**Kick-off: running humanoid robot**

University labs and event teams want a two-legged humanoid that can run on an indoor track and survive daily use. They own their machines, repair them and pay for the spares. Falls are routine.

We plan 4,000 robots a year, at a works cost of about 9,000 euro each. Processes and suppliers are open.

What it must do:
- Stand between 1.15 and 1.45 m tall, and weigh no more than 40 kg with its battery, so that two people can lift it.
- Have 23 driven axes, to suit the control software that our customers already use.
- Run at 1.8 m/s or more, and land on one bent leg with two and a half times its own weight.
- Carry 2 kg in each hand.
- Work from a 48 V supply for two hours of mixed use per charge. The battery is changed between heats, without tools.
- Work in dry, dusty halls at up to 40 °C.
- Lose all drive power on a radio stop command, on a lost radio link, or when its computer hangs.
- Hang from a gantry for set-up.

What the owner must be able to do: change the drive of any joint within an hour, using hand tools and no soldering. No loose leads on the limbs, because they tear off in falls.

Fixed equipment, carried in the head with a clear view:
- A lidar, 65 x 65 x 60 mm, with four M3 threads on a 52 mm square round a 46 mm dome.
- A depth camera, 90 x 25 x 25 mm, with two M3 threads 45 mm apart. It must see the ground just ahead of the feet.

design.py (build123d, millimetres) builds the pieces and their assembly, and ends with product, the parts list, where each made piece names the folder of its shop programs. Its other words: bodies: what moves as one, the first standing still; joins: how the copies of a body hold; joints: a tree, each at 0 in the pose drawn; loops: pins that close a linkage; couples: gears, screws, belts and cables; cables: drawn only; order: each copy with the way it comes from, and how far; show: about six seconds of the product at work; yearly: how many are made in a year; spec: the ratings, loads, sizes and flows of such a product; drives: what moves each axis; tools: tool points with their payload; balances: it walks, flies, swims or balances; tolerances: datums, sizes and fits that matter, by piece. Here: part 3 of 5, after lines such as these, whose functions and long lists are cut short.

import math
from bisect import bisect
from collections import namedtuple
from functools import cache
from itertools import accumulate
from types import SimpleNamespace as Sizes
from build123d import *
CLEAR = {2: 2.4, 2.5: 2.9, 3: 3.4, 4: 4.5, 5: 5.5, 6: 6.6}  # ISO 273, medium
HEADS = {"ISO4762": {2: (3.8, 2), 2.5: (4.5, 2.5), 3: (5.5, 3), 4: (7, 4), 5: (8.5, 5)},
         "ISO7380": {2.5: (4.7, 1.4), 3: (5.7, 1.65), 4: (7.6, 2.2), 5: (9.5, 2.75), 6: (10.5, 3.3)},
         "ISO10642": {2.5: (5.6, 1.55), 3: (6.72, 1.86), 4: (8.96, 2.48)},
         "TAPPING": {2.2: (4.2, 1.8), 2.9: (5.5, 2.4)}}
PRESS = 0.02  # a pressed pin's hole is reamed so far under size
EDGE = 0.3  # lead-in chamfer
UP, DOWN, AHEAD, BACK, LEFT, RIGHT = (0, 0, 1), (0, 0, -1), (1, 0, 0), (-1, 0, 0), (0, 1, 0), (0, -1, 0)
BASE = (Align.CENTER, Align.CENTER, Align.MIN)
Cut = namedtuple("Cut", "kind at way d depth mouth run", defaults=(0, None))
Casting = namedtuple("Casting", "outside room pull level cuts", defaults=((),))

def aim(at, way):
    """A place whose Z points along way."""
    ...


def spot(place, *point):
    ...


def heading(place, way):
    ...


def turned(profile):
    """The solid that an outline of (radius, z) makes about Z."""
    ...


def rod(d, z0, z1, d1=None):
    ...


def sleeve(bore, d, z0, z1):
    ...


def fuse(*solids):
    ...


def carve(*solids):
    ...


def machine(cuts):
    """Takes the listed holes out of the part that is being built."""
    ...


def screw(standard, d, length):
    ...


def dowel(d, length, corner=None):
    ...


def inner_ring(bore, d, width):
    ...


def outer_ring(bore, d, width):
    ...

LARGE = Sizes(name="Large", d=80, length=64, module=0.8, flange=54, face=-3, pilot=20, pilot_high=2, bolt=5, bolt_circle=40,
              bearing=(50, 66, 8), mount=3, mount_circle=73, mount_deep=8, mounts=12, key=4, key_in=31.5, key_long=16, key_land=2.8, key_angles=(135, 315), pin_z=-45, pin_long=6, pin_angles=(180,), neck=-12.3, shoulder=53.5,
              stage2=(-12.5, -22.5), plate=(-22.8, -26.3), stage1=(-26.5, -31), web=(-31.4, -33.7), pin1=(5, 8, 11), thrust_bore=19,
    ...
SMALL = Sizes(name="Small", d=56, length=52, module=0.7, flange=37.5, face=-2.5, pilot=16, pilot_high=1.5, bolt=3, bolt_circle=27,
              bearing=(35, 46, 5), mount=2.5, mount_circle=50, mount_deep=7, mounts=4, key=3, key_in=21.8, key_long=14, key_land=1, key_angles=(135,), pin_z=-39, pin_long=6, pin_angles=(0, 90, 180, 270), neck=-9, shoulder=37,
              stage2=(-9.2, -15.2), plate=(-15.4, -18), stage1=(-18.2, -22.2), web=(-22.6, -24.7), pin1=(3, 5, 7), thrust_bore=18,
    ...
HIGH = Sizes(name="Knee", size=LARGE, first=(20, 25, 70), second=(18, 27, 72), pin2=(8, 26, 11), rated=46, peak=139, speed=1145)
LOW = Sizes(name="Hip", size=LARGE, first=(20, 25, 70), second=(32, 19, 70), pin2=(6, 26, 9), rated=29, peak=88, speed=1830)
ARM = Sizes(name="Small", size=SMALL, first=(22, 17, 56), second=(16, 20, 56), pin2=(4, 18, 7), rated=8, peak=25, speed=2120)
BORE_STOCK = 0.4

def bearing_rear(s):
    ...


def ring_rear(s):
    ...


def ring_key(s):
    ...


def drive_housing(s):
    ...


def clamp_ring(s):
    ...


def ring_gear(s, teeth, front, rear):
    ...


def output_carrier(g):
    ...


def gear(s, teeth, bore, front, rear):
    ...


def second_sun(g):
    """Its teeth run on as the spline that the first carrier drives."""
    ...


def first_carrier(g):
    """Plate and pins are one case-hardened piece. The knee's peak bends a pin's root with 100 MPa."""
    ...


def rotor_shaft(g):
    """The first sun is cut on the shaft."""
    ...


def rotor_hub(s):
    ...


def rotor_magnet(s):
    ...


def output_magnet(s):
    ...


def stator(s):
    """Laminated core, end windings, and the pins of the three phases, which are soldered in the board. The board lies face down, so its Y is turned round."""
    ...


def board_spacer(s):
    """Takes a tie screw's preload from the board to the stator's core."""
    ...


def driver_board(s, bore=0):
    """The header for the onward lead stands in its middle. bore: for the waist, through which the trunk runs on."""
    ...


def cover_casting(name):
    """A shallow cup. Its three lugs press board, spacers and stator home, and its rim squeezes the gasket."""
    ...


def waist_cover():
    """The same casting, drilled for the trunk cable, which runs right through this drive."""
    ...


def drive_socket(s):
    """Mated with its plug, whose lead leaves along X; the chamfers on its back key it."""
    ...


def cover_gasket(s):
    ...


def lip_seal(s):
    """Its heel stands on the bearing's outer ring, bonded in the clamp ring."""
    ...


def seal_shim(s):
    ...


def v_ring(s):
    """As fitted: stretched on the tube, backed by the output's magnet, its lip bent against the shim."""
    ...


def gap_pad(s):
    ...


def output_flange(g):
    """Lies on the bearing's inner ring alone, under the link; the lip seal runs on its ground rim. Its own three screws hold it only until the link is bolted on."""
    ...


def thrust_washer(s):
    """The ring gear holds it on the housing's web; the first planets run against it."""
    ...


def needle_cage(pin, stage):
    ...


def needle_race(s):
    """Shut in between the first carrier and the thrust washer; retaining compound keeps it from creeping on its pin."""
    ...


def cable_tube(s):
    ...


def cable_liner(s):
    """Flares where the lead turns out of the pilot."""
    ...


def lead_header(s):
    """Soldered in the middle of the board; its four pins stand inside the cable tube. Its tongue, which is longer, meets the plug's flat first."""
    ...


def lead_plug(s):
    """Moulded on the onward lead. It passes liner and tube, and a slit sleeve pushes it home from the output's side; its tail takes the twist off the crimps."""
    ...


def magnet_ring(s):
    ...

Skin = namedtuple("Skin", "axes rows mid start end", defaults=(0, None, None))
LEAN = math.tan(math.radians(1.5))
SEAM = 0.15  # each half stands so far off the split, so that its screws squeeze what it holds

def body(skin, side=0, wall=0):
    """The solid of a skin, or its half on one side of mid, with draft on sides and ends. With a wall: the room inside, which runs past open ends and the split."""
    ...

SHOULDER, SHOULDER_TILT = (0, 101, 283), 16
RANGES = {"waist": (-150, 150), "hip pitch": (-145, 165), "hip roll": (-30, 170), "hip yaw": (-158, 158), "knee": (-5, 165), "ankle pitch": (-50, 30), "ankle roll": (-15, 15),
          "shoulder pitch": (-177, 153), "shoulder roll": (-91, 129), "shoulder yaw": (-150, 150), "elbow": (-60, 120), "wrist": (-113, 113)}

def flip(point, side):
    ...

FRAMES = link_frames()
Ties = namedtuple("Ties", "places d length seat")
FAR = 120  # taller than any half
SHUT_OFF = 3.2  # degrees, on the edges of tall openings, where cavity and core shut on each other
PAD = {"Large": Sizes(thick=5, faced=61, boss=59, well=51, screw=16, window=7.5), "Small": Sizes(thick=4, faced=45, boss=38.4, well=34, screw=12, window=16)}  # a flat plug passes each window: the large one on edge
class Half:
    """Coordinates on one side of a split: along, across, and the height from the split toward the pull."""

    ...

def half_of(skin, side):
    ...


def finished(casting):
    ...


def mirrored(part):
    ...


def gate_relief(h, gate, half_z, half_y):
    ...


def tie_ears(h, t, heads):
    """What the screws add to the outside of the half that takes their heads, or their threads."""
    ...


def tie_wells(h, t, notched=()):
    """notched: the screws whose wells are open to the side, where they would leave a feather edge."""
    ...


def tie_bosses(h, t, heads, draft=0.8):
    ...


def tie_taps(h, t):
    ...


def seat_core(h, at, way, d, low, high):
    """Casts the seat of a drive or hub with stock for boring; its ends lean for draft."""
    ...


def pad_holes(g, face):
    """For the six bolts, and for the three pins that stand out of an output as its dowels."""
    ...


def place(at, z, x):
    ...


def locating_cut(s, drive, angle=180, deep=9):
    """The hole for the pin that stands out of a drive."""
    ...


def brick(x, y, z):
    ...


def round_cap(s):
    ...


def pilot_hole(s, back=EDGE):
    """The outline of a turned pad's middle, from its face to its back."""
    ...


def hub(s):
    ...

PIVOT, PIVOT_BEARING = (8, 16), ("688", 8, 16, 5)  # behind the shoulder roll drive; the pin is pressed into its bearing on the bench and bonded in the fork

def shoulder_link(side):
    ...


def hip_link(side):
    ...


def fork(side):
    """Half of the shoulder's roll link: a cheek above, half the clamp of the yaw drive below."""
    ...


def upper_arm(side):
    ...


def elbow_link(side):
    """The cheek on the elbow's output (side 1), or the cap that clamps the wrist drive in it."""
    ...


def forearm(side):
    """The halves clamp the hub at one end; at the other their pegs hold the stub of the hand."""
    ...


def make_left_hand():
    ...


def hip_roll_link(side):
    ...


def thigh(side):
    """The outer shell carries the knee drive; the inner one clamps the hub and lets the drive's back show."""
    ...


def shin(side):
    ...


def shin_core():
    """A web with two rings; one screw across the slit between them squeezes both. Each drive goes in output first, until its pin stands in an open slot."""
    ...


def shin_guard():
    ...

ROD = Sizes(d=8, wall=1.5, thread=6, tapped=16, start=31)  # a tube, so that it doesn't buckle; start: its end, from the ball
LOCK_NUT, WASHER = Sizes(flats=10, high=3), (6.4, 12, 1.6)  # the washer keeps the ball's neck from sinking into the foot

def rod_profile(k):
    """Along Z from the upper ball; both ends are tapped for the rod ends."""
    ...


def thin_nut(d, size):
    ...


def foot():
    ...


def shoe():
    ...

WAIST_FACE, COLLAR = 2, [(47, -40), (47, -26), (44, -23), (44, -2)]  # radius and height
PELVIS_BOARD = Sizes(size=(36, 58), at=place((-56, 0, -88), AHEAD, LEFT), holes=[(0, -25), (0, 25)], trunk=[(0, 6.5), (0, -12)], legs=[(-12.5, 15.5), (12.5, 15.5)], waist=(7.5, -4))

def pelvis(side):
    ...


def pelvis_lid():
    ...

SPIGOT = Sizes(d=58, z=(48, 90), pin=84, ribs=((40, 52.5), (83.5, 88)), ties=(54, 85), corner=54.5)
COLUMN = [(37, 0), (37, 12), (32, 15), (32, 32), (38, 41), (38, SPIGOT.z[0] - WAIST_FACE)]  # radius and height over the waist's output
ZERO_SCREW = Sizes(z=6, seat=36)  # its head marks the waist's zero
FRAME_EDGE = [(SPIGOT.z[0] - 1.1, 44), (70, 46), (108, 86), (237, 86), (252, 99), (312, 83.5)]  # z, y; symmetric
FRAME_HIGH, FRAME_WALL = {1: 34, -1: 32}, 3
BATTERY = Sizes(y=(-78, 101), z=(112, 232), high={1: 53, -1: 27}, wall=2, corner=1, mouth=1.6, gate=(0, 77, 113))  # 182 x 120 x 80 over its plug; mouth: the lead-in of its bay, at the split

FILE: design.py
SHOULDER_DRIVES = {k: Pos(flip(SHOULDER, k)) * Rot(k * SHOULDER_TILT, 0, 0) * place((0, 0, 0), (0, k, 0), BACK) for k in (1, -1)}  # their plugs face windows in the frame's back
PLUG_WINDOW = [(-9, -57), (9, -57), (9, -44), (-9, -44)]  # y and z, in such a drive's frame
SPIGOT_TIES = [(z, k * (SPIGOT.d / 2 + 3.3)) for z in SPIGOT.ties for k in (-1, 1)]
FRAME_TIES = Ties([*SPIGOT_TIES[:2], (122, -84.2), (222, -84.2),
                   *(spot(SHOULDER_DRIVES[k], 0, k * up * (SMALL.d / 2 + 3.3), z)[:0:-1] for k in (1, -1) for up, z in ((1, -39), (-1, -39), (-1, -14))), *SPIGOT_TIES[2:]], 4, 20, 10)
CHEST_SCREWS = [(z, k * y) for z, y in ((94, 46), (298, 22)) for k in (-1, 1)]
CHEST_SEAT = FRAME_WALL - FRAME_HIGH[1]  # their heads bear inside the front half
BACK_SCREWS, BACK_POST = [(z, k * y) for z, y in ((70, 34), (266, 38)) for k in (-1, 1)], 48
TONGUE, NECK_SCREWS = Sizes(half=9.5, top=357, thick=6, rib=3.5, deep=19), [(331, 0), (350, 0)]  # a channel, for a knock on the helmet
EYES, EYE_SEAT = [(7, k * 75) for k in (-1, 1)], 321
BOARD_X = -37
MAIN_BOARD = Sizes(size=(156, 78), at=place((BOARD_X, 0, 217), BACK, RIGHT), holes=[(-55, -34), (55, -34)], row=-33.5, fans=[(-56, -12), (72, -12)], aerial=(-73, 20),
                   plugs={"supply": -43, "bus": -26, "left microphones": -12, "speaker": 0, "right microphones": 12, "head": 38})
POWER_BOARD = Sizes(size=(150, 62), at=place((BOARD_X, 0, 142), BACK, RIGHT), holes=[(x, y) for x in (-70, 0, 70) for y in (-26, 26)], plugs=[(-52, 25), (-36, 25)],
                    arms=[(-20, 23), (20, 23)], trunk=[(9, -21), (17, -21)])
# The left blower stands on spacers and blows along the fins; the right one blows down over the power board. Each draws through a grille and a collar of the back shell.
BLOWER = Sizes(side=40, high=10, places=[(-56, 16), (56, 16)], raised=(8, 0), turns=(0, -90), screws=(25, 16), pitch=33, inlet=30)
COMPUTER, HEAT_SINK = Sizes(size=(60, 45, 5), at=(0, 14)), Sizes(long=70, wide=46, base=3, high=16, fins=11, fin=1.4)
BOARD_THICK = 1.6
FUSES = Sizes(main=60, arm=10, leg=40, waist=15)  # amperes; each bears twice as much for over a second
MATE = Sizes(y=-80, z=172, wide=22, high=5)  # the blind-mate plug of the battery
PILOT = {2.9: 2.3, 2.2: 1.8}  # cored for tapping screws
BATTERY_SCREWS, BATTERY_SEAT = [(sum(BATTERY.z) / 2 + k * 54, y) for k in (-1, 1) for y in (-58, 78)], 3
LATCH = Sizes(y=(48, 95), half=10, barb=(75.5, 81.5), high=1.5, finger=16)  # a finger presses its end, through a notch in the back shell


def blower_holes():
    """Two of the four holes of each blower take a screw."""
    return [(x - math.copysign(BLOWER.pitch / 2, x) * k, y + k * BLOWER.pitch / 2) for x, y in BLOWER.places for k in (-1, 1)]


def board_posts():
    return [spot(b.at, *p)[:0:-1] for b, holes in ((MAIN_BOARD, MAIN_BOARD.holes + blower_holes()), (POWER_BOARD, POWER_BOARD.holes)) for p in holes]


def column_profile():
    s, r, top, bore = LARGE, SPIGOT.d / 2, SPIGOT.z[1] - WAIST_FACE, PAD["Large"].well / 2
    return [(r - EDGE, top), (r, top - EDGE), (r, COLUMN[-1][1]), *COLUMN[::-1], *pilot_hole(s, 0), (bore, PAD["Large"].thick), (bore, top - EDGE), (bore + EDGE, top)]


def column_cuts():
    mouth, seat = (COLUMN[0][0], 0, ZERO_SCREW.z), (ZERO_SCREW.seat, 0, ZERO_SCREW.z)
    return [*pad_holes(LOW, Pos()), Cut("ream", (-SPIGOT.d / 2, 0, SPIGOT.pin - WAIST_FACE), AHEAD, LARGE.key - PRESS, 5), Cut("plunge", mouth, BACK, 6.5, mouth[0] - seat[0]), Cut("tap", seat, BACK, 3, 6.5)]


def make_waist_column():
    with BuildPart() as column:
        add(turned(column_profile()))
        machine(column_cuts())
    return column.part


def both_sides(edge, inset=0):
    return [(z + inset * ((k == 0) - (k == len(edge) - 1)), way * (y - inset)) for way in (1, -1) for k, (z, y) in list(enumerate(edge))[::way]]


def tongue_rib():
    return TONGUE.half - 0.3 - TONGUE.rib, TONGUE.half - 0.3


def frame_cuts(side):
    h = Half("zyx", 0, side)
    seats = [Cut("pocket", (0, 0, SPIGOT.z[0] - 2), UP, 2 * COLUMN[-1][0] + 1, 2), Cut("bore", (0, 0, SPIGOT.z[0] - 2), UP, SPIGOT.d, SPIGOT.z[1] - SPIGOT.z[0] + 3), *(Cut("bore", spot(d), heading(d, DOWN), SMALL.d, SMALL.length + 0.5) for d in SHOULDER_DRIVES.values())]
    if side > 0:
        return [*tie_taps(h, FRAME_TIES), *(Cut("tap", (*p, EYE_SEAT), DOWN, 4, 8) for p in EYES), *seats]
    return [*(Cut("tap", h.at(*p, -BOARD_X), AHEAD, 3, 9) for p in board_posts()), *(Cut("tap", h.at(*p, BACK_POST), AHEAD, 3, 7) for p in BACK_SCREWS),
            *(locating_cut(SMALL, d, 0, 7) for d in SHOULDER_DRIVES.values()), Cut("ream", (1 - SPIGOT.d / 2, 0, SPIGOT.pin), BACK, LARGE.key + 0.02, 7), *seats]


@cache
def torso_frame(side):
    """Half of the frame: clamps for the column and both shoulder drives, and the battery's bay between them."""
    h, front, high, bay = Half("zyx", 0, side), side > 0, FRAME_HIGH[side], BATTERY.high[side] + 0.2
    (low, top), wall, web = BATTERY.z, FRAME_WALL, 3.9 if front else 5.1
    with BuildPart() as outside:
        fuse(h.prism(both_sides(FRAME_EDGE), SEAM, high, radius=4), *tie_ears(h, FRAME_TIES._replace(places=FRAME_TIES.places[2:4] + FRAME_TIES.places[6::3]), not front))
        if front:
            fuse(h.block((low - wall, top + wall), (-84.5, 84.5), high - 2, bay + wall, radius=3), h.block((305, TONGUE.top), (-TONGUE.half, TONGUE.half), SEAM, TONGUE.thick, radius=3))
            fuse(*(Solid.make_loft([Wire.make_polygon([(x, k * y, z) for y, z in ((a + e, 306), (b - e, 306), (b - e, end), (a + e, end))]) for x, e, end in ((TONGUE.thick - 1, 0, TONGUE.top - 3), (TONGUE.deep, 0.3, 335))])
                   for k in (-1, 1) for a, b in [tongue_rib()]))
            fuse(*(h.block((305, EYE_SEAT), (y - 4.5, y + 4.5), SEAM, x + 5) for x, y in EYES))
            carve(*(h.peg(*p, CLEAR[3], seat - 1, high + 1) for places, seat in ((CHEST_SCREWS, -CHEST_SEAT), (NECK_SCREWS, 0)) for p in places))
        else:
            fuse(*(h.peg(*p, 7, high - 1, -BOARD_X, -1, 3) for p in board_posts()), *(h.peg(*p, 7.6, high - 1, BACK_POST, -1, 2) for p in BACK_SCREWS))
            carve(*tie_wells(h, FRAME_TIES), *(h.peg(*p, 8, high - 6) for p in CHEST_SCREWS[:2]))
    with BuildPart() as room:
        fuse(h.prism(both_sides(FRAME_EDGE, wall + 0.5), -1, high - wall, radius=2))
        carve(*(h.block(z, (-110, 110), -2, 70, 1, 0) for z in (*SPIGOT.ribs, (low - 2.6, low - 0.4), (top + 0.4, top + 2.6))), *tie_bosses(h, FRAME_TIES, not front))
        carve(*(h.prism([spot(d, 0, y, z)[:0:-1] for y, z in ((-42, -41), (42, -41), (42, -37), (-42, -37))], -2, 70, 1, 0) for d in SHOULDER_DRIVES.values()))
        carve(*[h.block((SPIGOT.pin - 3.5, SPIGOT.pin + 3.5), (-3.5, 3.5), -2, 70, 1, 0)] * (not front), *(h.block((z, z + 12), (y - web, y + web), -2, 70, 1, 0, 0.7) for z, y in FRAME_TIES.places[4:10:3]))
        carve(*(h.peg(SPIGOT.ribs[1][0] - 1, k * SPIGOT.corner, 7, -2, 70, draft=1) for k in (-1, 1)))  # fills the wedge between rib and wall
        carve(*(h.block(z, sorted(k * y for y in tongue_rib()), start, 70, 1, 0, 0.7) for k in (-1, 1) for z, start in (((300, 320), -2), ((top + 1, 301), 17)) if front))
        if front:
            carve(h.block((low - wall - BATTERY.mouth, top + wall + BATTERY.mouth), (76, 109), -2, 69, 1, 0), h.peg(low - 7, 78.5, 7, -2, 68, draft=1))
            fuse(h.block((low - 0.3 - BATTERY.mouth, top + 0.5 + BATTERY.mouth), (79, 125), -1, bay + 0.1, draft=SHUT_OFF))
        fuse(h.block((low - 0.1, top + 0.33), (BATTERY.y[0] - 0.4, 120), -1, bay), h.block((MATE.z - MATE.wide / 2, MATE.z + MATE.wide / 2), (-95, -70), -1, MATE.high))
        fuse(seat_core(h, (0, 0, 0), UP, SPIGOT.d, 40, SPIGOT.z[1] + 2), *(seat_core(h, spot(d), heading(d, UP), SMALL.d, -SMALL.length - 1.5, 10) for d in SHOULDER_DRIVES.values()))
        if front:
            fuse(*(h.block((low + 16, top - 16), (y, y + 56), 20, bay + 9, radius=8) for y in (-64, 8)), *(h.block((SHOULDER[2] - 22, SHOULDER[2] - 6), sorted((k * 42, k * 58)), -1, high - 1.2) for k in (-1, 1)))
        else:
            fuse(h.block((254, 304), (-30, 30), -1, high + 6, radius=6), h.block((SPIGOT.z[1] + 3, low - 5), (-18, 18), -1, high + 6, radius=5))
            fuse(*(h.prism([spot(d, 0, *p)[:0:-1] for p in PLUG_WINDOW], -1, high + 6, radius=2.5) for d in SHOULDER_DRIVES.values()))
            fuse(h.block((300, 320), (-16, 16), -1, 12))
    return h.casting(outside, room, frame_cuts(side))


def battery_latch_slit(h, high):
    (a, b), w = LATCH.y, LATCH.half
    return h.prism([(MATE.z + u, y) for u, y in ((-w - 2, a), (-w - 2, b + 2), (w + 2, b + 2), (w + 2, a), (w, a), (w, b), (-w, b), (-w, a))], high - 4, high + 3, 1, 0.5)

@cache
def battery_case(side):
    """Four screws shut the halves round the cells. A barb on a tongue of the back half catches in the frame."""
    h, high, (low, top), (inner, outer), wall = Half("zyx", -side * SEAM, side), BATTERY.high[side] + SEAM, BATTERY.z, BATTERY.y, BATTERY.wall
    eased = lambda cup, radius: cup.fillet(radius, cup.faces().sort_by(Axis((0, 0, 0), h.pull))[-1].edges())  # round the floor
    with BuildPart() as outside:
        fuse(eased(h.block((low, top), (inner, outer), SEAM, high, radius=4), BATTERY.corner + wall), h.block((MATE.z - 25, MATE.z + 25), (outer - 1, outer + 4), SEAM, 1.2 + SEAM, radius=1.5))
        if side < 0:
            ramp = [h.at(MATE.z - LATCH.half + 2, y, high + rise) for y, rise in ((LATCH.barb[0], -0.5), (LATCH.barb[1] - 1.5, LATCH.high), (LATCH.barb[1], LATCH.high), (LATCH.barb[1], -0.5))]
            fuse(Solid.extrude(Face(Wire.make_polygon(ramp)), (0, 0, 2 * LATCH.half - 4)))
            carve(battery_latch_slit(h, high), *(well for p in BATTERY_SCREWS for well in (h.peg(*p, 5.9, BATTERY_SEAT + SEAM, draft=0.7), h.peg(*p, CLEAR[3], -1, 5))))
        else:
            carve(*(well for p in BATTERY_SCREWS for well in (h.peg(*p, 4.6, 11, draft=0.6), h.peg(*p, PILOT[2.9], -1, 12, draft=0.6))))
    with BuildPart() as room:
        fuse(eased(h.block((low + wall, top - wall), (inner + wall, outer - wall), -1, high - wall, radius=2.5), BATTERY.corner))
        boss = 3.7 if side > 0 else 4.6
        carve(*(h.block(sorted((z - math.copysign(boss, z - MATE.z), z + math.copysign(12, z - MATE.z))), (y - boss, y + boss), -2, high, 1, 2.5, 0.6) for z, y in BATTERY_SCREWS))
        fuse(h.block((MATE.z - MATE.wide / 2, MATE.z + MATE.wide / 2), (inner - 4, inner + 5), -1, MATE.high + SEAM), seat_core(h, (0, 0, top - 18), LEFT, 12.1 + 2 * BORE_STOCK, outer - 6, outer + 4))
        fuse(*[gate_relief(h, BATTERY.gate, 3, 8)] * (side < 0))
    return h.casting(outside, room)


def make_cell_block():
    """26 cells of size 21700 in two holders, which fill the case between two pads, with the protection board along the outer end."""
    back, z, pitch, inner, outer = BATTERY.wall - BATTERY.high[-1], sum(BATTERY.z) / 2, 22.4, BATTERY.y[0] + BATTERY.wall, BATTERY.y[1] - BATTERY.wall
    with BuildPart() as block:
        fuse(*(brick((x, x + 3), (inner + ease, end), (z - half, z + half)) for x, ease, end, half in ((back + 2, 0.8, 90, 49), (back + 71, 1.45, outer - 1.45, 49.6))), brick((back + 2, back + 74), (89, 90.6), (z - 47, z + 20)))
        fuse(*(brick((x, x + 2), (-60, 40), (z - 40, z + 40)) for x in (back, back + 74)))
        fuse(*(aim((back + 3, -57.2 + pitch * (k // 4), z + pitch * (k % 4 - 1.5)), AHEAD) * rod(21, 0, 70) for k in range(26)))
    return block.part


def mate_half(wall, outward):
    """Half of the blind-mate connector: a body with a flange on each side of the wall that holds it. Its contacts are"""
    z, w, t = MATE.z, MATE.wide / 2 - 0.3, MATE.high
    with BuildPart() as half:
        fuse(brick((-t, t), sorted(wall), (z - w, z + w)), *(brick((-t - 2, t + 2), sorted(y), (z - w - 2, z + w + 2)) for y in ((MATE.y, wall[0]), (wall[1], wall[1] + outward * 3))))
    return half.part


def make_power_button():
    with BuildPart() as button:
        add(turned([(0, -9), (7.5, -9), (7.5, -BATTERY.wall - 0.3), (6, -BATTERY.wall - 0.3), (6, 0.1), (7, 0.1), (7, 1), (0, 1.5)]))
    return button.part


def heat_sink_outline():
    s, step = HEAT_SINK, (HEAT_SINK.wide - HEAT_SINK.fin) / (HEAT_SINK.fins - 1)
    fins = [p for k in range(s.fins) for y in [k * step - s.wide / 2] for p in ((y, s.base), (y, s.high), (y + s.fin, s.high), (y + s.fin, s.base))]
    return [(-s.wide / 2, 0), *fins[1:-1], (s.wide / 2, 0)]


def make_heat_sink():
    with BuildPart() as sink:
        with BuildSketch(Plane.YZ):
            Polygon(*heat_sink_outline()[::-1], align=None)
        extrude(amount=HEAT_SINK.long / 2, both=True)
    return sink.part


def make_blower():
    with BuildPart() as blower:
        with BuildSketch():
            RectangleRounded(BLOWER.side, BLOWER.side, 3)
            with GridLocations(BLOWER.pitch, BLOWER.pitch, 2, 2):
                Circle(CLEAR[3] / 2, mode=Mode.SUBTRACT)
        extrude(amount=BLOWER.high)
        carve(sleeve(16, 29, 3, BLOWER.high), brick((0, BLOWER.side), (-12, 10), (2, BLOWER.high - 1.5)) - rod(16, 0, BLOWER.high))
    return blower.part


def bare_board(board, holes=(), d=3.2):
    with BuildPart() as part:
        with BuildSketch():
            RectangleRounded(*board.size, 2)
            with Locations(*board.holes, *holes):
                Circle(d / 2, mode=Mode.SUBTRACT)
        extrude(amount=BOARD_THICK)
    return part.part


def module(long, wide, high):
    with BuildPart() as part:
        Box(long, wide, high, align=BASE)
    return part.part


def make_lifting_eye():
    with BuildPart() as eye:
        fuse(turned([(0, -7), (2, -7), (2, 0), (4.5, 0), (3.5, 3.5), (0, 3.5)]), Pos(0, 0, 11) * Rot(90, 0, 0) * Solid.make_torus(7.5, 2))
    return eye.part


# ---------------------------------------------------------------- Chest and back shells
DECK, SHELL_WALL = 320.5, 2.2
TORSO = Skin("zyx", [(44, -64, 64, -56, 58, 5), (74, -75, 75, -63, 66, 5.5), (108, -98, 98, -72, 73, 6), (140, -101, 101, -75, 76, 6), (235, -103, 103, -75, 77, 6),
                     (260, -104.5, 104.5, -74, 75, 6), (288, -98.5, 98.5, -69, 69, 5), (DECK, -89.5, 89.5, -57, 58, 4.2)], 0, (4, "flat"), (5, "flat"))
HEM = Skin("zyx", [(44.5, -66.8, 66.8, -58.6, 60.7, 5), (49.5, -67.3, 67.3, -58.9, 61, 5)])  # a lip round the shells' lower edge
HEAD_SOCKET = Pos(-43, -34, DECK - LEAN * (43 - SEAM)) * Rot(0, -math.degrees(math.atan(LEAN)), 0)  # square to the drafted deck
SIDE_VENTS, BACK_VENTS, GRILLE = [142 + 11 * k for k in range(6)], [(z, k) for z in range(126, 167, 10) for k in (-1, 1)], (-12, -6, 0, 6, 12)
SHELL_BOSS, SIDE_PORT = 6.4, Sizes(at=(0, -102, 222), half=7, deep=6)  # the back shell's gate lies in the chest's port


def shell_cuts(side):
    return [Cut("drill", spot(HEAD_SOCKET, 0, 0, 1), heading(HEAD_SOCKET, DOWN), 8, 8)] * (side < 0)


@cache
def torso_shell(side):
    h, chest, (low, top) = half_of(TORSO, side), side > 0, BATTERY.z
    inlets = [spot(MAIN_BOARD.at, *p, BOARD_THICK + raised + BLOWER.high + 1) for p, raised in zip(BLOWER.places, BLOWER.raised)]
    with BuildPart() as outside:
        fuse(body(TORSO, side), body(HEM, side))
        if not chest:
            carve(*(well for p in BACK_SCREWS for well in (h.peg(*p, 6.4, BACK_POST + 2.2, draft=1), h.peg(*p, CLEAR[3], BACK_POST - 1, BACK_POST + 3))))
            carve(*(h.block((z - 1.5, z + 1.5), sorted((k * 34, k * 72)), 60, 90, 1, 1) for z, k in BACK_VENTS))
            carve(*(h.block((z + u - 1.5, z + u + 1.5), (y - half, y + half), 66, 90, 1, 1) for _, y, z in inlets for u in GRILLE for half in [math.sqrt((BLOWER.inlet / 2 - 0.6) ** 2 - (abs(u) + 1) ** 2)]))
    with BuildPart() as room:
        fuse(body(TORSO, side, SHELL_WALL), h.block((low - 0.6 - BATTERY.mouth, top + 0.6 + BATTERY.mouth), (79, 120), -1, BATTERY.high[side] + 1.3, radius=4, draft=SHUT_OFF))
        fuse(seat_core(h, (0, 0, 0), UP, 2 * COLUMN[-1][0] + 2, 38, 50), seat_core(h, (0, 0, 0), UP, 44, DECK - 8, DECK + 4), *(seat_core(h, spot(d), heading(d, UP), SMALL.d + 2, -18, 8) for d in SHOULDER_DRIVES.values()))
        if chest:
            carve(*(h.peg(*p, SHELL_BOSS, FRAME_HIGH[1], draft=0.6) - h.peg(*p, PILOT[2.9] + 0.3, FRAME_HIGH[1] - 1, FRAME_HIGH[1] + 14, -1, 0.6) for p in CHEST_SCREWS))
            fuse(*(h.block((DECK - 8, DECK + 4), (y - 5, y + 5), -1, x + 5.6) for x, y in EYES), h.block([SIDE_PORT.at[2] + k * SIDE_PORT.half for k in (-1, 1)], (-110, -95), -1, SIDE_PORT.deep))
        else:
            carve(*(h.peg(*p, 10.2, BACK_POST, draft=1) for p in BACK_SCREWS))
            carve(*(h.peg(z, y, BLOWER.inlet + 3, -x, draft=0.6) - h.peg(z, y, BLOWER.inlet + 0.5, -x - 1, FAR, -1, 0.6) for x, y, z in inlets))
            fuse(h.block((MATE.z - LATCH.half - 1, MATE.z + LATCH.half + 1), (84, 120), -1, BATTERY.high[side] + LATCH.finger, radius=6))
            fuse(*(h.block((z - 1.8, z + 1.8), (-110, -92), -1, 12, radius=0.8, draft=1) for z in SIDE_VENTS))
    return h.casting(outside, room, shell_cuts(side))


# ---------------------------------------------------------------- Head: helmet, face hoop and neck in front, crown and nape behind
BROW, CROWN_FLOOR, NECK_TOP, HOOP_BACK, HEAD_WALL = 460, 440, 378, 34, 2.2
HELMET = Skin("xyz", [(SEAM, -56, 56, 357, 505, 2.2, 2.4), (28, -55, 55, 358, 502.5, 2.3, 2.4), (55, -53.2, 53.2, 359.2, 495.5, 2.7, 2.4), (76, -52, 52, 360.2, 488, 3.2, 2.4), (96, -51, 51, 361.2, 483.5, 3.4, 2.4)], BROW)
CROWN = Skin("xyz", [(-70, -55.2, 55.2, CROWN_FLOOR + 0.5, 504.2, 2.2, 5), (-SEAM, -56, 56, CROWN_FLOOR, 505, 2.2, 5)], BROW, (62, "dome"), None)
NECK = Skin("zyx", [(DECK + 0.3, -70, 70, -38, 52, 2.6), (330, -53, 53, -35, 44, 2.3), (342, -35, 35, -31, 36, 2), (358, -31, 31, -29, 34, 2), (NECK_TOP, -32, 32, -28, 35, 2)], 0, (2.5, "flat"), (3, "flat"))
FACE, FACE_RADIUS = Pos(69.5, 0, 422) * Rot(0, 15, 0), 95  # the face is part of a cylinder that leans forward; Z is its crest
SHIELD = Sizes(half=51.4, z=(-63.5, 63), mid=36)
LOOP, LOOP_HIGH, VISOR_THICK, BAR = 6, 2.4, 1.6, Sizes(z=21, half=38, high=6.5)
BROW_SLOT = Sizes(half=4, z=(56.3, 480.5))  # lets the lead into the loop: its sill in the face's frame, and its top
STRIP = Sizes(inset=1.9, wide=2.5, thick=0.8, play=0.2, bar=4)  # unbroken LED strips: one in a groove of the loop, one behind the bar
HEAD_SEAT, CROWN_SCREWS = 2.5, [(k * 41, 481) for k in (-1, 1)]
MICROPHONES, CAPSULE = [(326, y) for y in (-30, -10, 10, 30)], Sizes(d=4, high=1.5, seat=36)
NECK_GATE = (0, 31, 369)
SPEAKER = Sizes(d=40, high=12, z=272)
LIDAR = Sizes(x=-11, side=65, high=38, dome=46, holes=[(x, y) for x in (-26, 26) for y in (-26, 26)])
TRAY = Sizes(thick=1.5, radius=1.5, z=CROWN_FLOOR + 3.2, x=(-44, 23), half=34, seat=27, angle=42, holes=22.5)
CAMERA = (90, 25, 25)
CROWN_CABLE, BOOT_X = (-12, 452), -65
PANEL_NUT = Sizes(d=8, pitch=0.75, flats=13, high=4)


def face_cylinder(depth):
    """All that lies more than depth behind the face, in the face's frame."""
    return Pos(-FACE_RADIUS, 0, 0) * Rot(0, 0, 180) * rod(2 * (FACE_RADIUS - depth), -110, 110)


def shield(inset, grow=0):
    """The outline of the face, drawn out along the face's X with draft."""
    s = SHIELD
    row = lambda x, e: (x, e - s.half, s.half - e, s.z[0] + e, s.z[1] - e, 3.3, 2.4)
    return body(Skin("xyz", [row(-26, inset - 0.4 * (1 - 2 * grow)), row(8, inset + 0.4 * (1 - 2 * grow))], s.mid))


def on_the_face(outside, depth):
    """A moulding whose back lies on the face's cylinder, or parallel to it."""
    h = Half("zyx", -25, 1)
    return Casting(outside, face_cylinder(depth) & h.block((-100, 100), (-62, 62), -1, 40), AHEAD, -25)


def loop_band(play):
    """The course of the loop's LED strip, from behind the face to the strip's front."""
    with BuildPart() as band:
        add(shield(STRIP.inset - play))
        add(face_cylinder(-STRIP.thick - play), mode=Mode.INTERSECT)
        carve(shield(STRIP.inset + STRIP.wide + play, 1))
    return band.part


@cache
def light_loop():
    with BuildPart() as outside:
        add(shield(0.3))
        add(face_cylinder(-LOOP_HIGH), mode=Mode.INTERSECT)
        carve(shield(LOOP, 1), loop_band(STRIP.play))
    return on_the_face(outside.part, 0)


def make_loop_strip():
    return finished(on_the_face(loop_band(0), 0))


def make_bar_strip():
    back = HEAD_WALL + VISOR_THICK
    with BuildPart() as strip:
        add(brick((-25, 5), (3 - BAR.half, BAR.half - 3), (BAR.z - STRIP.bar / 2, BAR.z + STRIP.bar / 2)))
        add(face_cylinder(back), mode=Mode.INTERSECT)
        carve(face_cylinder(back + STRIP.thick))
    return strip.part


@cache
def visor():
    """Of even thickness, with polished faces, in a neutral smoke tint that passes half of the visible light and nearly all infrared: it looks black before the dark helmet.
    Its slant throws the projector's reflection past the depth camera's imagers, and the camera is calibrated through it."""
    with BuildPart() as outside:
        add(shield(4))
        add(face_cylinder(HEAD_WALL), mode=Mode.INTERSECT)
        carve(*(Half("zyx", -25, 1).block(z, (-half, half), 5, 30, 1, 1, 1) for z, half in (((BROW_SLOT.z[0] + 0.3, 70), BROW_SLOT.half), ((BAR.z - 1.2, BAR.z + 1.2), BAR.half - 8))))  # for the loop's lead and the bar's light
    return on_the_face(outside.part, HEAD_WALL + VISOR_THICK)


@cache
def light_bar():
    """A lens in outline."""
    with BuildPart() as outside:
        for x, lean in (-26, 24 * LEAN), (4, -6 * LEAN):
            with BuildSketch(Plane.YZ.offset(x)), Locations((0, BAR.z)):
                Ellipse(BAR.half + lean, BAR.high / 2 + lean)
        loft(ruled=True)
        add(face_cylinder(0), mode=Mode.INTERSECT)
    return on_the_face(outside.part, HEAD_WALL)


@cache
def head_front():
    h = Half("yzx", 0, 1)
    window = body(Skin("xyz", [(20, -45.6, 45.6, 366.5, 478.5, 3.3, 2.4), (100, -44.4, 44.4, 367.7, 477.3, 3.3, 2.4)], BROW))
    gap = [(-75, CROWN_FLOOR), (75, CROWN_FLOOR), (75, 372), (33.5, 372), (33.5, NECK_TOP + 1), (-33.5, NECK_TOP + 1), (-33.5, 372), (-75, 372)]
    with BuildPart() as outside:
        fuse(body(HELMET) & (FACE * face_cylinder(0)), body(NECK, 1))
        carve(*(h.peg(y, z, 1.5, CAPSULE.seat - 1, 60, draft=1) for z, y in MICROPHONES))
    with BuildPart() as room:
        fuse(body(HELMET, 0, HEAD_WALL) & (FACE * face_cylinder(HEAD_WALL)), body(NECK._replace(start=None, end=None), 1, HEAD_WALL), window, h.prism(gap, -1, HOOP_BACK, radius=1))
        fuse(h.block((-BROW_SLOT.half, BROW_SLOT.half), (BROW, BROW_SLOT.z[1]), 70, 100, radius=1))
        carve(*(h.peg(y, z, 2.1 * d, low, draft=0.6) - h.peg(y, z, PILOT[d] + 0.2, low - 1, low + 11.5, -1, 0.6) for y, z, low, d in [*((y, z, TONGUE.thick, 2.9) for z, y in NECK_SCREWS), *((*p, SEAM, 2.2) for p in CROWN_SCREWS)]))
        carve(*(h.peg(y, z, CAPSULE.d + 3, CAPSULE.seat - 2, 70, draft=0.6) - h.peg(y, z, CAPSULE.d + 0.15, CAPSULE.seat - 3, CAPSULE.seat, -1, 0.6) for z, y in MICROPHONES))
    return Casting(outside.part, room.part, AHEAD, SEAM)


def screw_wells(h, places, d):
    return [well for p in places for well in (h.peg(*p, HEADS["TAPPING"][d][0] + 0.7, HEAD_SEAT, draft=1), h.peg(*p, d + 0.3, -1, HEAD_SEAT + 1))]


def crown_cuts():
    return [Cut("drill", (LIDAR.x + x, y, CROWN_FLOOR - 1), UP, CLEAR[3], 6) for x, y in LIDAR.holes[:2]]


@cache
def crown():
    h = Half("yzx", 0, -1)
    with BuildPart() as outside:
        fuse(body(CROWN), h.block((-TRAY.half - 3.4, TRAY.half + 3.4), (CROWN_FLOOR - 0.4, BROW), SEAM, 3.4 - TRAY.x[0], radius=3, draft=0.6))
        carve(*screw_wells(h, CROWN_SCREWS, 2.2), h.peg(*CROWN_CABLE, 6, 40))
    with BuildPart() as room:
        fuse(body(CROWN, 0, HEAD_WALL), seat_core(h, (LIDAR.x, 0, 0), UP, LIDAR.dome + 2, CROWN_FLOOR - 5, CROWN_FLOOR + 6))
        fuse(h.block((-TRAY.half - 0.6, TRAY.half + 0.6), (TRAY.z - 0.48, BROW), -1, 1 - TRAY.x[0], radius=0.5, draft=0.6), h.block((-LIDAR.dome / 2 - 0.7, LIDAR.dome / 2 + 0.7), (CROWN_FLOOR - 4, CROWN_FLOOR + 5), -1, -LIDAR.x, radius=0))
        carve(*(h.peg(y * out, z + rise, 8.6, -2, draft=1) for y, z in CROWN_SCREWS for out, rise in ((1, 0), (1.06, 2.4))))
    return Casting(outside.part, room.part, BACK, SEAM, crown_cuts())


@cache
def nape():
    h = half_of(NECK, -1)
    with BuildPart() as outside:
        fuse(body(NECK, -1))
        carve(*screw_wells(h, NECK_SCREWS, 2.9))
    with BuildPart() as room:
        fuse(body(NECK._replace(start=None), -1, HEAD_WALL))
        carve(*(h.peg(*p, 10, -SEAM - 2, draft=1) for p in NECK_SCREWS))
        fuse(gate_relief(h, NECK_GATE, 5, 5))
    return h.casting(outside, room)


def tray_flanges():
    """The frames of the tray's floor and camera seat: origin at the start of each flat, on its underside."""
    t, frames, place_now = TRAY, [], Pos(TRAY.x[0], 0, TRAY.z)
    for length, angle in (t.x[1] - t.x[0], t.angle), (t.seat, 0):
        frames.append((place_now, length, angle))
        place_now = place_now * Pos(length, 0, t.thick + t.radius) * Rot(0, -angle, 0) * Pos(0, 0, -t.thick - t.radius)
    return frames


def tray_holes():
    """For each flat: (along, across, diameter)."""
    x = LIDAR.x - TRAY.x[0]
    return [[(x, 0, LIDAR.dome + 1), *((x + u, v, CLEAR[3]) for u, v in LIDAR.holes)], [(TRAY.seat / 2, k * TRAY.holes, CLEAR[3]) for k in (-1, 1)]]


def make_sensor_tray():
    t = TRAY
    with BuildPart() as tray:
        for (frame, length, angle), holes in zip(tray_flanges(), tray_holes()):
            fuse(frame * brick((0, length), (-t.half, t.half), (0, t.thick)))
            if angle:
                edge = frame * Face(Wire.make_polygon([(length, y, z) for y, z in ((-t.half, 0), (t.half, 0), (t.half, t.thick), (-t.half, t.thick))]))
                fuse(Solid.revolve(edge, angle, Axis(spot(frame, length, 0, t.thick + t.radius), RIGHT)))
            carve(*(frame * Pos(x, y) * rod(d, -1, t.thick + 1) for x, y, d in holes))
    return tray.part


def lidar_cuts():
    return [Cut("tap", (*p, 0), UP, 3, 6) for p in LIDAR.holes]


def make_lidar():
    with BuildPart() as lidar:
        with BuildSketch():
            RectangleRounded(LIDAR.side, LIDAR.side, 6)
        extrude(amount=LIDAR.high)
        with Locations((0, 0, 1)):
            Sphere(LIDAR.dome / 2)
        machine(lidar_cuts())
    return lidar.part


def camera_cuts():
    return [Cut("tap", (0, k * TRAY.holes, 0), DOWN, 3, 5) for k in (-1, 1)]


def make_depth_camera():
    """Looks along -Z."""
    with BuildPart() as camera:
        with BuildSketch():
            SlotOverall(*CAMERA[:2], rotation=90)
        extrude(amount=-CAMERA[2])
        carve(*(Pos(0, y) * rod(8, -CAMERA[2], 1 - CAMERA[2]) for y in (-32, -15, 18, 32)))
        machine(camera_cuts())
    return camera.part


def make_speaker():
    r = SPEAKER.d / 2
    with BuildPart() as speaker:
        add(turned([(0, 0), (11, 0), (11, 6), (r, SPEAKER.high - 2), (r, SPEAKER.high), (r - 2, SPEAKER.high), (6, SPEAKER.high - 4), (0, SPEAKER.high - 3)]))
    return speaker.part


def make_cable_boot():
    """Moulded on the head's cable; its two collars grip the crown's wall."""
    return turned([(2, -3), (4.4, -3), (4.4, -1.6), (3.65, -1.6), (3.65, 2.6), (4.6, 2.6), (2.6, 12), (2, 12)])


def make_head_socket():
    with BuildPart() as socket:
        add(turned([(0, -9), (4, -9), (4, 0), (5, 0), (5, 3), (4, 3), (4, 14), (2.5, 24), (0, 24)]))
    return socket.part


# ---------------------------------------------------------------- The pieces
def make_pelvis_front():
    return finished(pelvis(1))


def make_pelvis_back():
    return finished(pelvis(-1))


def make_large_housing():
    return drive_housing(LARGE)


def make_large_clamp_ring():
    return clamp_ring(LARGE)


def make_large_stator():
    return stator(LARGE)


def make_waist_rear_cover():
    return finished(waist_cover())


def make_hip_ring_gear():
    return ring_gear(LARGE, LOW.first[2], bearing_rear(LARGE), ring_rear(LARGE))


def make_dowel_4x8():
    return dowel(4, 8)


def make_large_driver_board():
    return driver_board(LARGE)


def make_large_output_bearing_outer():
    return outer_ring(*LARGE.bearing)


def make_large_output_bearing_inner():
    return inner_ring(*LARGE.bearing)


def make_hip_output_carrier():
    return output_carrier(LOW)


def make_hip_output_flange():
    return output_flange(LOW)


def make_large_cable_tube():
    return cable_tube(LARGE)


def make_large_output_magnet():
    return output_magnet(LARGE)


def make_large_rotor_bearing_outer():
    return outer_ring(*LARGE.rotor_bearing[1:])


def make_large_rotor_bearing_inner():
    return inner_ring(*LARGE.rotor_bearing[1:])


def make_large_rotor_shaft():
    return rotor_shaft(HIGH)


def make_large_rotor_hub():
    return rotor_hub(LARGE)


def make_large_magnet_ring():
    return magnet_ring(LARGE)


def make_large_rotor_magnet():
    return rotor_magnet(LARGE)


def make_hip_second_sun():
    return second_sun(LOW)


def make_hip_first_carrier():
    return first_carrier(LOW)


def make_large_first_planet():
    return gear(LARGE, HIGH.first[1], LARGE.pin1[-1], *LARGE.stage1)


def make_large_first_needle_cage():
    return needle_cage(LARGE.pin1[1:], LARGE.stage1)


def make_large_needle_race():
    return needle_race(LARGE)


def make_hard_pin_6x26():
    return dowel(6, 26)


def make_hip_second_planet():
    return gear(LARGE, LOW.second[1], LOW.pin2[2], *LARGE.stage2)


def make_hip_second_needle_cage():
    return needle_cage(LOW.pin2, LARGE.stage2)


def make_knee_second_needle_cage():
    return needle_cage(HIGH.pin2, LARGE.stage2)


def make_countersunk_screw_m3x8():
    return screw("ISO10642", 3, 8)


def make_dowel_4x6():
    return dowel(4, 6)


def make_large_rear_cover():
    return finished(cover_casting(LARGE.name))


def make_knee_first_ring():
    return ring_gear(LARGE, HIGH.first[2], LARGE.plate[0], ring_rear(LARGE))


def make_knee_second_ring():
    return ring_gear(LARGE, HIGH.second[2], bearing_rear(LARGE), LARGE.plate[0])


def make_knee_output_carrier():
    return output_carrier(HIGH)


def make_knee_output_flange():
    return output_flange(HIGH)


def make_knee_second_sun():
    return second_sun(HIGH)


def make_knee_first_carrier():
    return first_carrier(HIGH)


def make_knee_second_planet():
    return gear(LARGE, HIGH.second[1], HIGH.pin2[2], *LARGE.stage2)


@cache
def make_left_hip_link():
    return finished(hip_link(-1))


def make_hip_cap():
    return finished(hip_link(1))


def make_hip_roll_link():
    return finished(hip_roll_link(1))


def make_hip_yaw_clamp():
    return finished(hip_roll_link(-1))


@cache
def make_left_outer_thigh():
    return finished(thigh(1))


@cache
def make_left_inner_thigh():
    return finished(thigh(-1))


def make_countersunk_screw_m3x12():
    return screw("ISO10642", 3, 12)


def make_large_hub():
    return hub(LARGE)


def make_cap_screw_m4x20():
    return screw("ISO4762", 4, 20)


@cache
def make_left_shin_core():
    return finished(shin_core())


@cache
def make_left_outer_shin():
    return finished(shin(1))


@cache
def make_left_inner_shin():
    return finished(shin(-1))


def make_shin_guard():
    return finished(shin_guard())


def make_foot():
    return finished(foot())


def make_shoe():
    return finished(shoe())


def make_small_housing():
    return drive_housing(SMALL)


def make_small_clamp_ring():
    return clamp_ring(SMALL)


def make_small_stator():
    return stator(SMALL)


def make_small_rear_cover():
    return finished(cover_casting(SMALL.name))


def make_small_ring_gear():
    return ring_gear(SMALL, ARM.first[2], bearing_rear(SMALL), ring_rear(SMALL))


def make_dowel_3x6():
    return dowel(3, 6)


def make_small_driver_board():
    return driver_board(SMALL)


def make_small_output_bearing_outer():
    return outer_ring(*SMALL.bearing)


def make_small_output_bearing_inner():
    return inner_ring(*SMALL.bearing)


def make_small_output_carrier():
    return output_carrier(ARM)


def make_small_output_flange():
    return output_flange(ARM)


def make_small_cable_tube():
    return cable_tube(SMALL)


def make_small_output_magnet():
    return output_magnet(SMALL)


def make_small_rotor_bearing_outer():
    return outer_ring(*SMALL.rotor_bearing[1:])


def make_small_rotor_bearing_inner():
    return inner_ring(*SMALL.rotor_bearing[1:])


def make_small_rotor_shaft():
    return rotor_shaft(ARM)


def make_small_rotor_hub():
    return rotor_hub(SMALL)


def make_small_magnet_ring():
    return magnet_ring(SMALL)


def make_small_rotor_magnet():
    return rotor_magnet(SMALL)


def make_small_second_sun():
    return second_sun(ARM)


def make_small_first_carrier():
    return first_carrier(ARM)


def make_small_first_planet():
    return gear(SMALL, ARM.first[1], SMALL.pin1[-1], *SMALL.stage1)


def make_small_first_needle_cage():
    return needle_cage(SMALL.pin1[1:], SMALL.stage1)


def make_small_needle_race():
    return needle_race(SMALL)


def make_hard_pin_4x18():
    return dowel(4, 18)


def make_small_second_planet():
    return gear(SMALL, ARM.second[1], ARM.pin2[2], *SMALL.stage2)


def make_small_second_needle_cage():
    return needle_cage(ARM.pin2, SMALL.stage2)


def make_countersunk_screw_m2_5x8():
    return screw("ISO10642", 2.5, 8)


def make_cap_screw_m2x25():
    return screw("ISO4762", 2, 25)


def make_dowel_3x8():
    return dowel(3, 8)


def make_long_rod():
    return turned(rod_profile(0))


def make_lock_nut():
    return thin_nut(ROD.thread, LOCK_NUT)


def make_washer():
    return sleeve(*WASHER[:2], 0, WASHER[2])


def make_short_rod():
    return turned(rod_profile(1))


def make_button_screw_m3x8():
    return screw("ISO7380", 3, 8)


def make_cap_screw_m4x40():
    return screw("ISO4762", 4, 40)


def make_cap_screw_m4x25():
    return screw("ISO4762", 4, 25)


def make_large_thrust_washer():
    return thrust_washer(LARGE)


def make_large_key():
    return ring_key(LARGE)


def make_large_drive_socket():
    return drive_socket(LARGE)


def make_large_board_spacer():
    return board_spacer(LARGE)


def make_large_lip_seal():
    return lip_seal(LARGE)


def make_large_cover_gasket():
    return cover_gasket(LARGE)


def make_gap_pad():
    return gap_pad(LARGE)


def make_large_seal_shim():
    return seal_shim(LARGE)


def make_large_tube_seal():
    return v_ring(LARGE)


def make_large_lead_header():
    return lead_header(LARGE)


def make_large_lead_plug():
    return lead_plug(LARGE)


def make_large_cable_liner():
    return cable_liner(LARGE)


def make_small_thrust_washer():
    return thrust_washer(SMALL)


def make_small_key():
    return ring_key(SMALL)


def make_small_drive_socket():
    return drive_socket(SMALL)


def make_small_board_spacer():
    return board_spacer(SMALL)


def make_small_lip_seal():
    return lip_seal(SMALL)


def make_small_cover_gasket():
    return cover_gasket(SMALL)


def make_small_gap_pad():
    return gap_pad(SMALL)


def make_small_seal_shim():
    return seal_shim(SMALL)


def make_small_tube_seal():
    return v_ring(SMALL)


def make_small_lead_header():
    return lead_header(SMALL)


def make_small_lead_plug():
    return lead_plug(SMALL)


def make_small_cable_liner():
    return cable_liner(SMALL)


def make_waist_driver_board():
    return driver_board(LARGE, LARGE.tube)


def make_spacer():
    return sleeve(3.2, 7, 0, BLOWER.raised[0])


def make_large_round_cap():
    return round_cap(LARGE)


def make_right_hip_link():
    return mirrored(make_left_hip_link())


def make_right_outer_thigh():
    return mirrored(make_left_outer_thigh())


def make_right_inner_thigh():
    return mirrored(make_left_inner_thigh())


def make_right_shin_core():
    return mirrored(make_left_shin_core())


def make_right_outer_shin():
    return mirrored(make_left_outer_shin())


def make_right_inner_shin():
    return mirrored(make_left_inner_shin())


@cache
def make_left_shoulder_link():
    return finished(shoulder_link(-1))


def make_shoulder_cap():
    return finished(shoulder_link(1))


def make_pivot_bearing_outer():
    return outer_ring(*PIVOT_BEARING[1:])


def make_pivot_bearing_inner():
    return inner_ring(*PIVOT_BEARING[1:])


@cache
def make_left_front_fork():
    return finished(fork(1))


@cache
def make_left_rear_fork():
    return finished(fork(-1))


def make_dowel_8x16():
    return dowel(8, 16)


def make_cap_screw_m2_5x16():
    return screw("ISO4762", 2.5, 16)


@cache
def make_left_upper_arm_front():
    return finished(upper_arm(1))


@cache
def make_left_upper_arm_back():
    return finished(upper_arm(-1))


def make_small_hub():
    return hub(SMALL)


def make_small_round_cap():
    return round_cap(SMALL)


@cache
def make_left_elbow_link():
    return finished(elbow_link(1))


def make_wrist_clamp():
    return finished(elbow_link(-1))


def make_outer_forearm():
    return finished(forearm(1))


def make_inner_forearm():
    return finished(forearm(-1))


def make_right_shoulder_link():
    return mirrored(make_left_shoulder_link())


def make_right_front_fork():
    return mirrored(make_left_front_fork())


def make_right_rear_fork():
    return mirrored(make_left_rear_fork())


def make_right_upper_arm_front():
    return mirrored(make_left_upper_arm_front())


def make_right_upper_arm_back():
    return mirrored(make_left_upper_arm_back())


def make_right_elbow_link():
    return mirrored(make_left_elbow_link())


def make_right_hand():
    return mirrored(make_left_hand())


def make_frame_front():
    return finished(torso_frame(1))


def make_frame_back():
    return finished(torso_frame(-1))


def make_chest_shell():
    return finished(torso_shell(1))


def make_back_shell():
    return finished(torso_shell(-1))


def make_battery_socket():
    return mate_half((FRAME_WALL + 1 - FRAME_EDGE[2][1], -FRAME_EDGE[2][1] - 0.1), -1)


def make_panel_nut():
    return thin_nut(PANEL_NUT.d, PANEL_NUT)


def make_main_board():
    return bare_board(MAIN_BOARD, blower_holes())


def make_power_board():
    return bare_board(POWER_BOARD)


def make_computer():
    return module(*COMPUTER.size)


def make_battery_front():
    return finished(battery_case(1))


def make_battery_back():
    return finished(battery_case(-1))


def make_battery_plug():
    return mate_half((BATTERY.y[0] - 0.1, BATTERY.y[0] + BATTERY.wall + 0.4), 1)


def make_tapping_screw_2_9x13():
    return screw("TAPPING", 2.9, 13)


def make_button_screw_m3x16():
    return screw("ISO7380", 3, 16)


def make_head_front():
    return finished(head_front())


def make_crown():
    return finished(crown())


def make_nape():
    return finished(nape())


def make_light_loop():
    return finished(light_loop())


def make_visor():
    return finished(visor())


def make_light_bar():
    return finished(light_bar())


def make_microphone():
    return rod(CAPSULE.d, 0, CAPSULE.high)


def make_button_screw_m3x6():
    return screw("ISO7380", 3, 6)


def make_button_screw_m3x10():
    return screw("ISO7380", 3, 10)


def make_tapping_screw_2_2x13():
    return screw("TAPPING", 2.2, 13)


def make_tapping_screw_2_9x19():
    return screw("TAPPING", 2.9, 19)


def make_pelvis_lid():
    return finished(pelvis_lid())


def make_pelvis_board():
    return bare_board(PELVIS_BOARD, d=2.7)

def make_button_screw_m2_5x6():
    return screw("ISO7380", 2.5, 6)


def make_cap_screw_m2_5x8():
    return screw("ISO4762", 2.5, 8)


def make_cap_screw_m2_5x30():
    return screw("ISO4762", 2.5, 30)


def make_hard_pin_8x26():
    return dowel(8, 26)


def make_hard_pin_4x12():
    return dowel(4, 12)


def make_cap_screw_m5x16():
    return screw("ISO4762", 5, 16)


def make_cap_screw_m5x20():
    return screw("ISO4762", 5, 20)


def make_dowel_4x36():
    return dowel(4, 36)


def make_button_screw_m6x16():
    return screw("ISO7380", 6, 16)


def make_button_screw_m6x25():
    return screw("ISO7380", 6, 25)


def make_button_screw_m5x16():
    return screw("ISO7380", 5, 16)


def make_cap_screw_m3x12():
    return screw("ISO4762", 3, 12)


def make_button_screw_m3x25():
    return screw("ISO7380", 3, 25)


def make_cap_screw_m3x20():
    return screw("ISO4762", 3, 20)


# ---------------------------------------------------------------- Where each copy stands
PIECES, PLACES, BODIES = {}, {}, {"pelvis": []}
JOINS, JOINTS, COUPLES, DRIVES, LOOPS, CABLES, TOOLS = [], [], [], [], [], [], []
SIDES, CHAIN_ENDS = {"left": 1, "right": -1}, ("wrist", "lower crank")


def made(name, material, finish, **facts):
    PIECES[name] = {"folder": name.lower().replace(" ", "_"), "material": material, "finish": finish, **facts}


def bought(name, what, **facts):
    PIECES[name] = {"bought": what, **facts}
    return name


def put(piece, at, body):
    PLACES.setdefault(piece, []).append(at)
    BODIES.setdefault(body, []).append(copy := f"{piece}-{len(PLACES[piece])}")
    return copy


def copies(piece, part):
    return [at * part for at in PLACES[piece]]


def put_screw(standard, d, length, at, body):
    """Machine screws come with a locking patch on the thread."""
    kind = {"ISO4762": "Cap screw M", "ISO7380": "Button screw M", "ISO10642": "Countersunk screw M", "TAPPING": "Tapping screw "}[standard]
    return put(bought(f"{kind}{d}x{length}", f"{standard} {'M' * (standard != 'TAPPING')}{d}x{length}"), at, body)


def put_dowel(d, length, at, body):
    return put(bought(f"Dowel {d}x{length}", f"ISO2338 {d}x{length}"), at, body)


def put_axle(d, length, at, body):
    """A pin that needles run on."""
    return put(bought(f"Hard pin {d}x{length}", f"hardened and ground dowel pin {d} x {length}, 60 HRC (ISO 8734)", **BEARING_STEEL), at, body)


def join(how, first, *others):
    JOINS.extend([other, first, how] for other in others)


def clamp(halves, *held):
    for half in halves:
        join("clamp", half, *held)


def step(what, place=None, way=None, travel=70):
    """Puts copies on from the side that way points to, in the frame of place."""
    return {"put": [what] if isinstance(what, str) else list(what), **({"from": heading(place, way), "travel": travel} if way else {})}


def group(name, steps, place=None, way=None, travel=70):
    return [{"group": name, "steps": steps}, step("@" + name, place, way, travel)]


def hinge(name, on, moves, place, way=UP, **more):
    JOINTS.append({"name": name, "type": "hinge", "on": on, "moves": moves, "at": tuple(place.position), "axis": heading(place, way), **more})


def axis_joint(joint, on, moves):
    """One of the 23 axes; its range counts from the stride."""
    f = FRAMES[joint]
    hinge(joint, on, moves, f.base, f.axis, range=[end - f.angle for end in RANGES[joint.removeprefix("left ").removeprefix("right ")]])
    return heading(f.base, f.axis)


def planet_turn(stage, angle):
    """The turn that sets a planet's teeth in the gaps of its ring."""
    return angle - angle * stage[2] / stage[1]
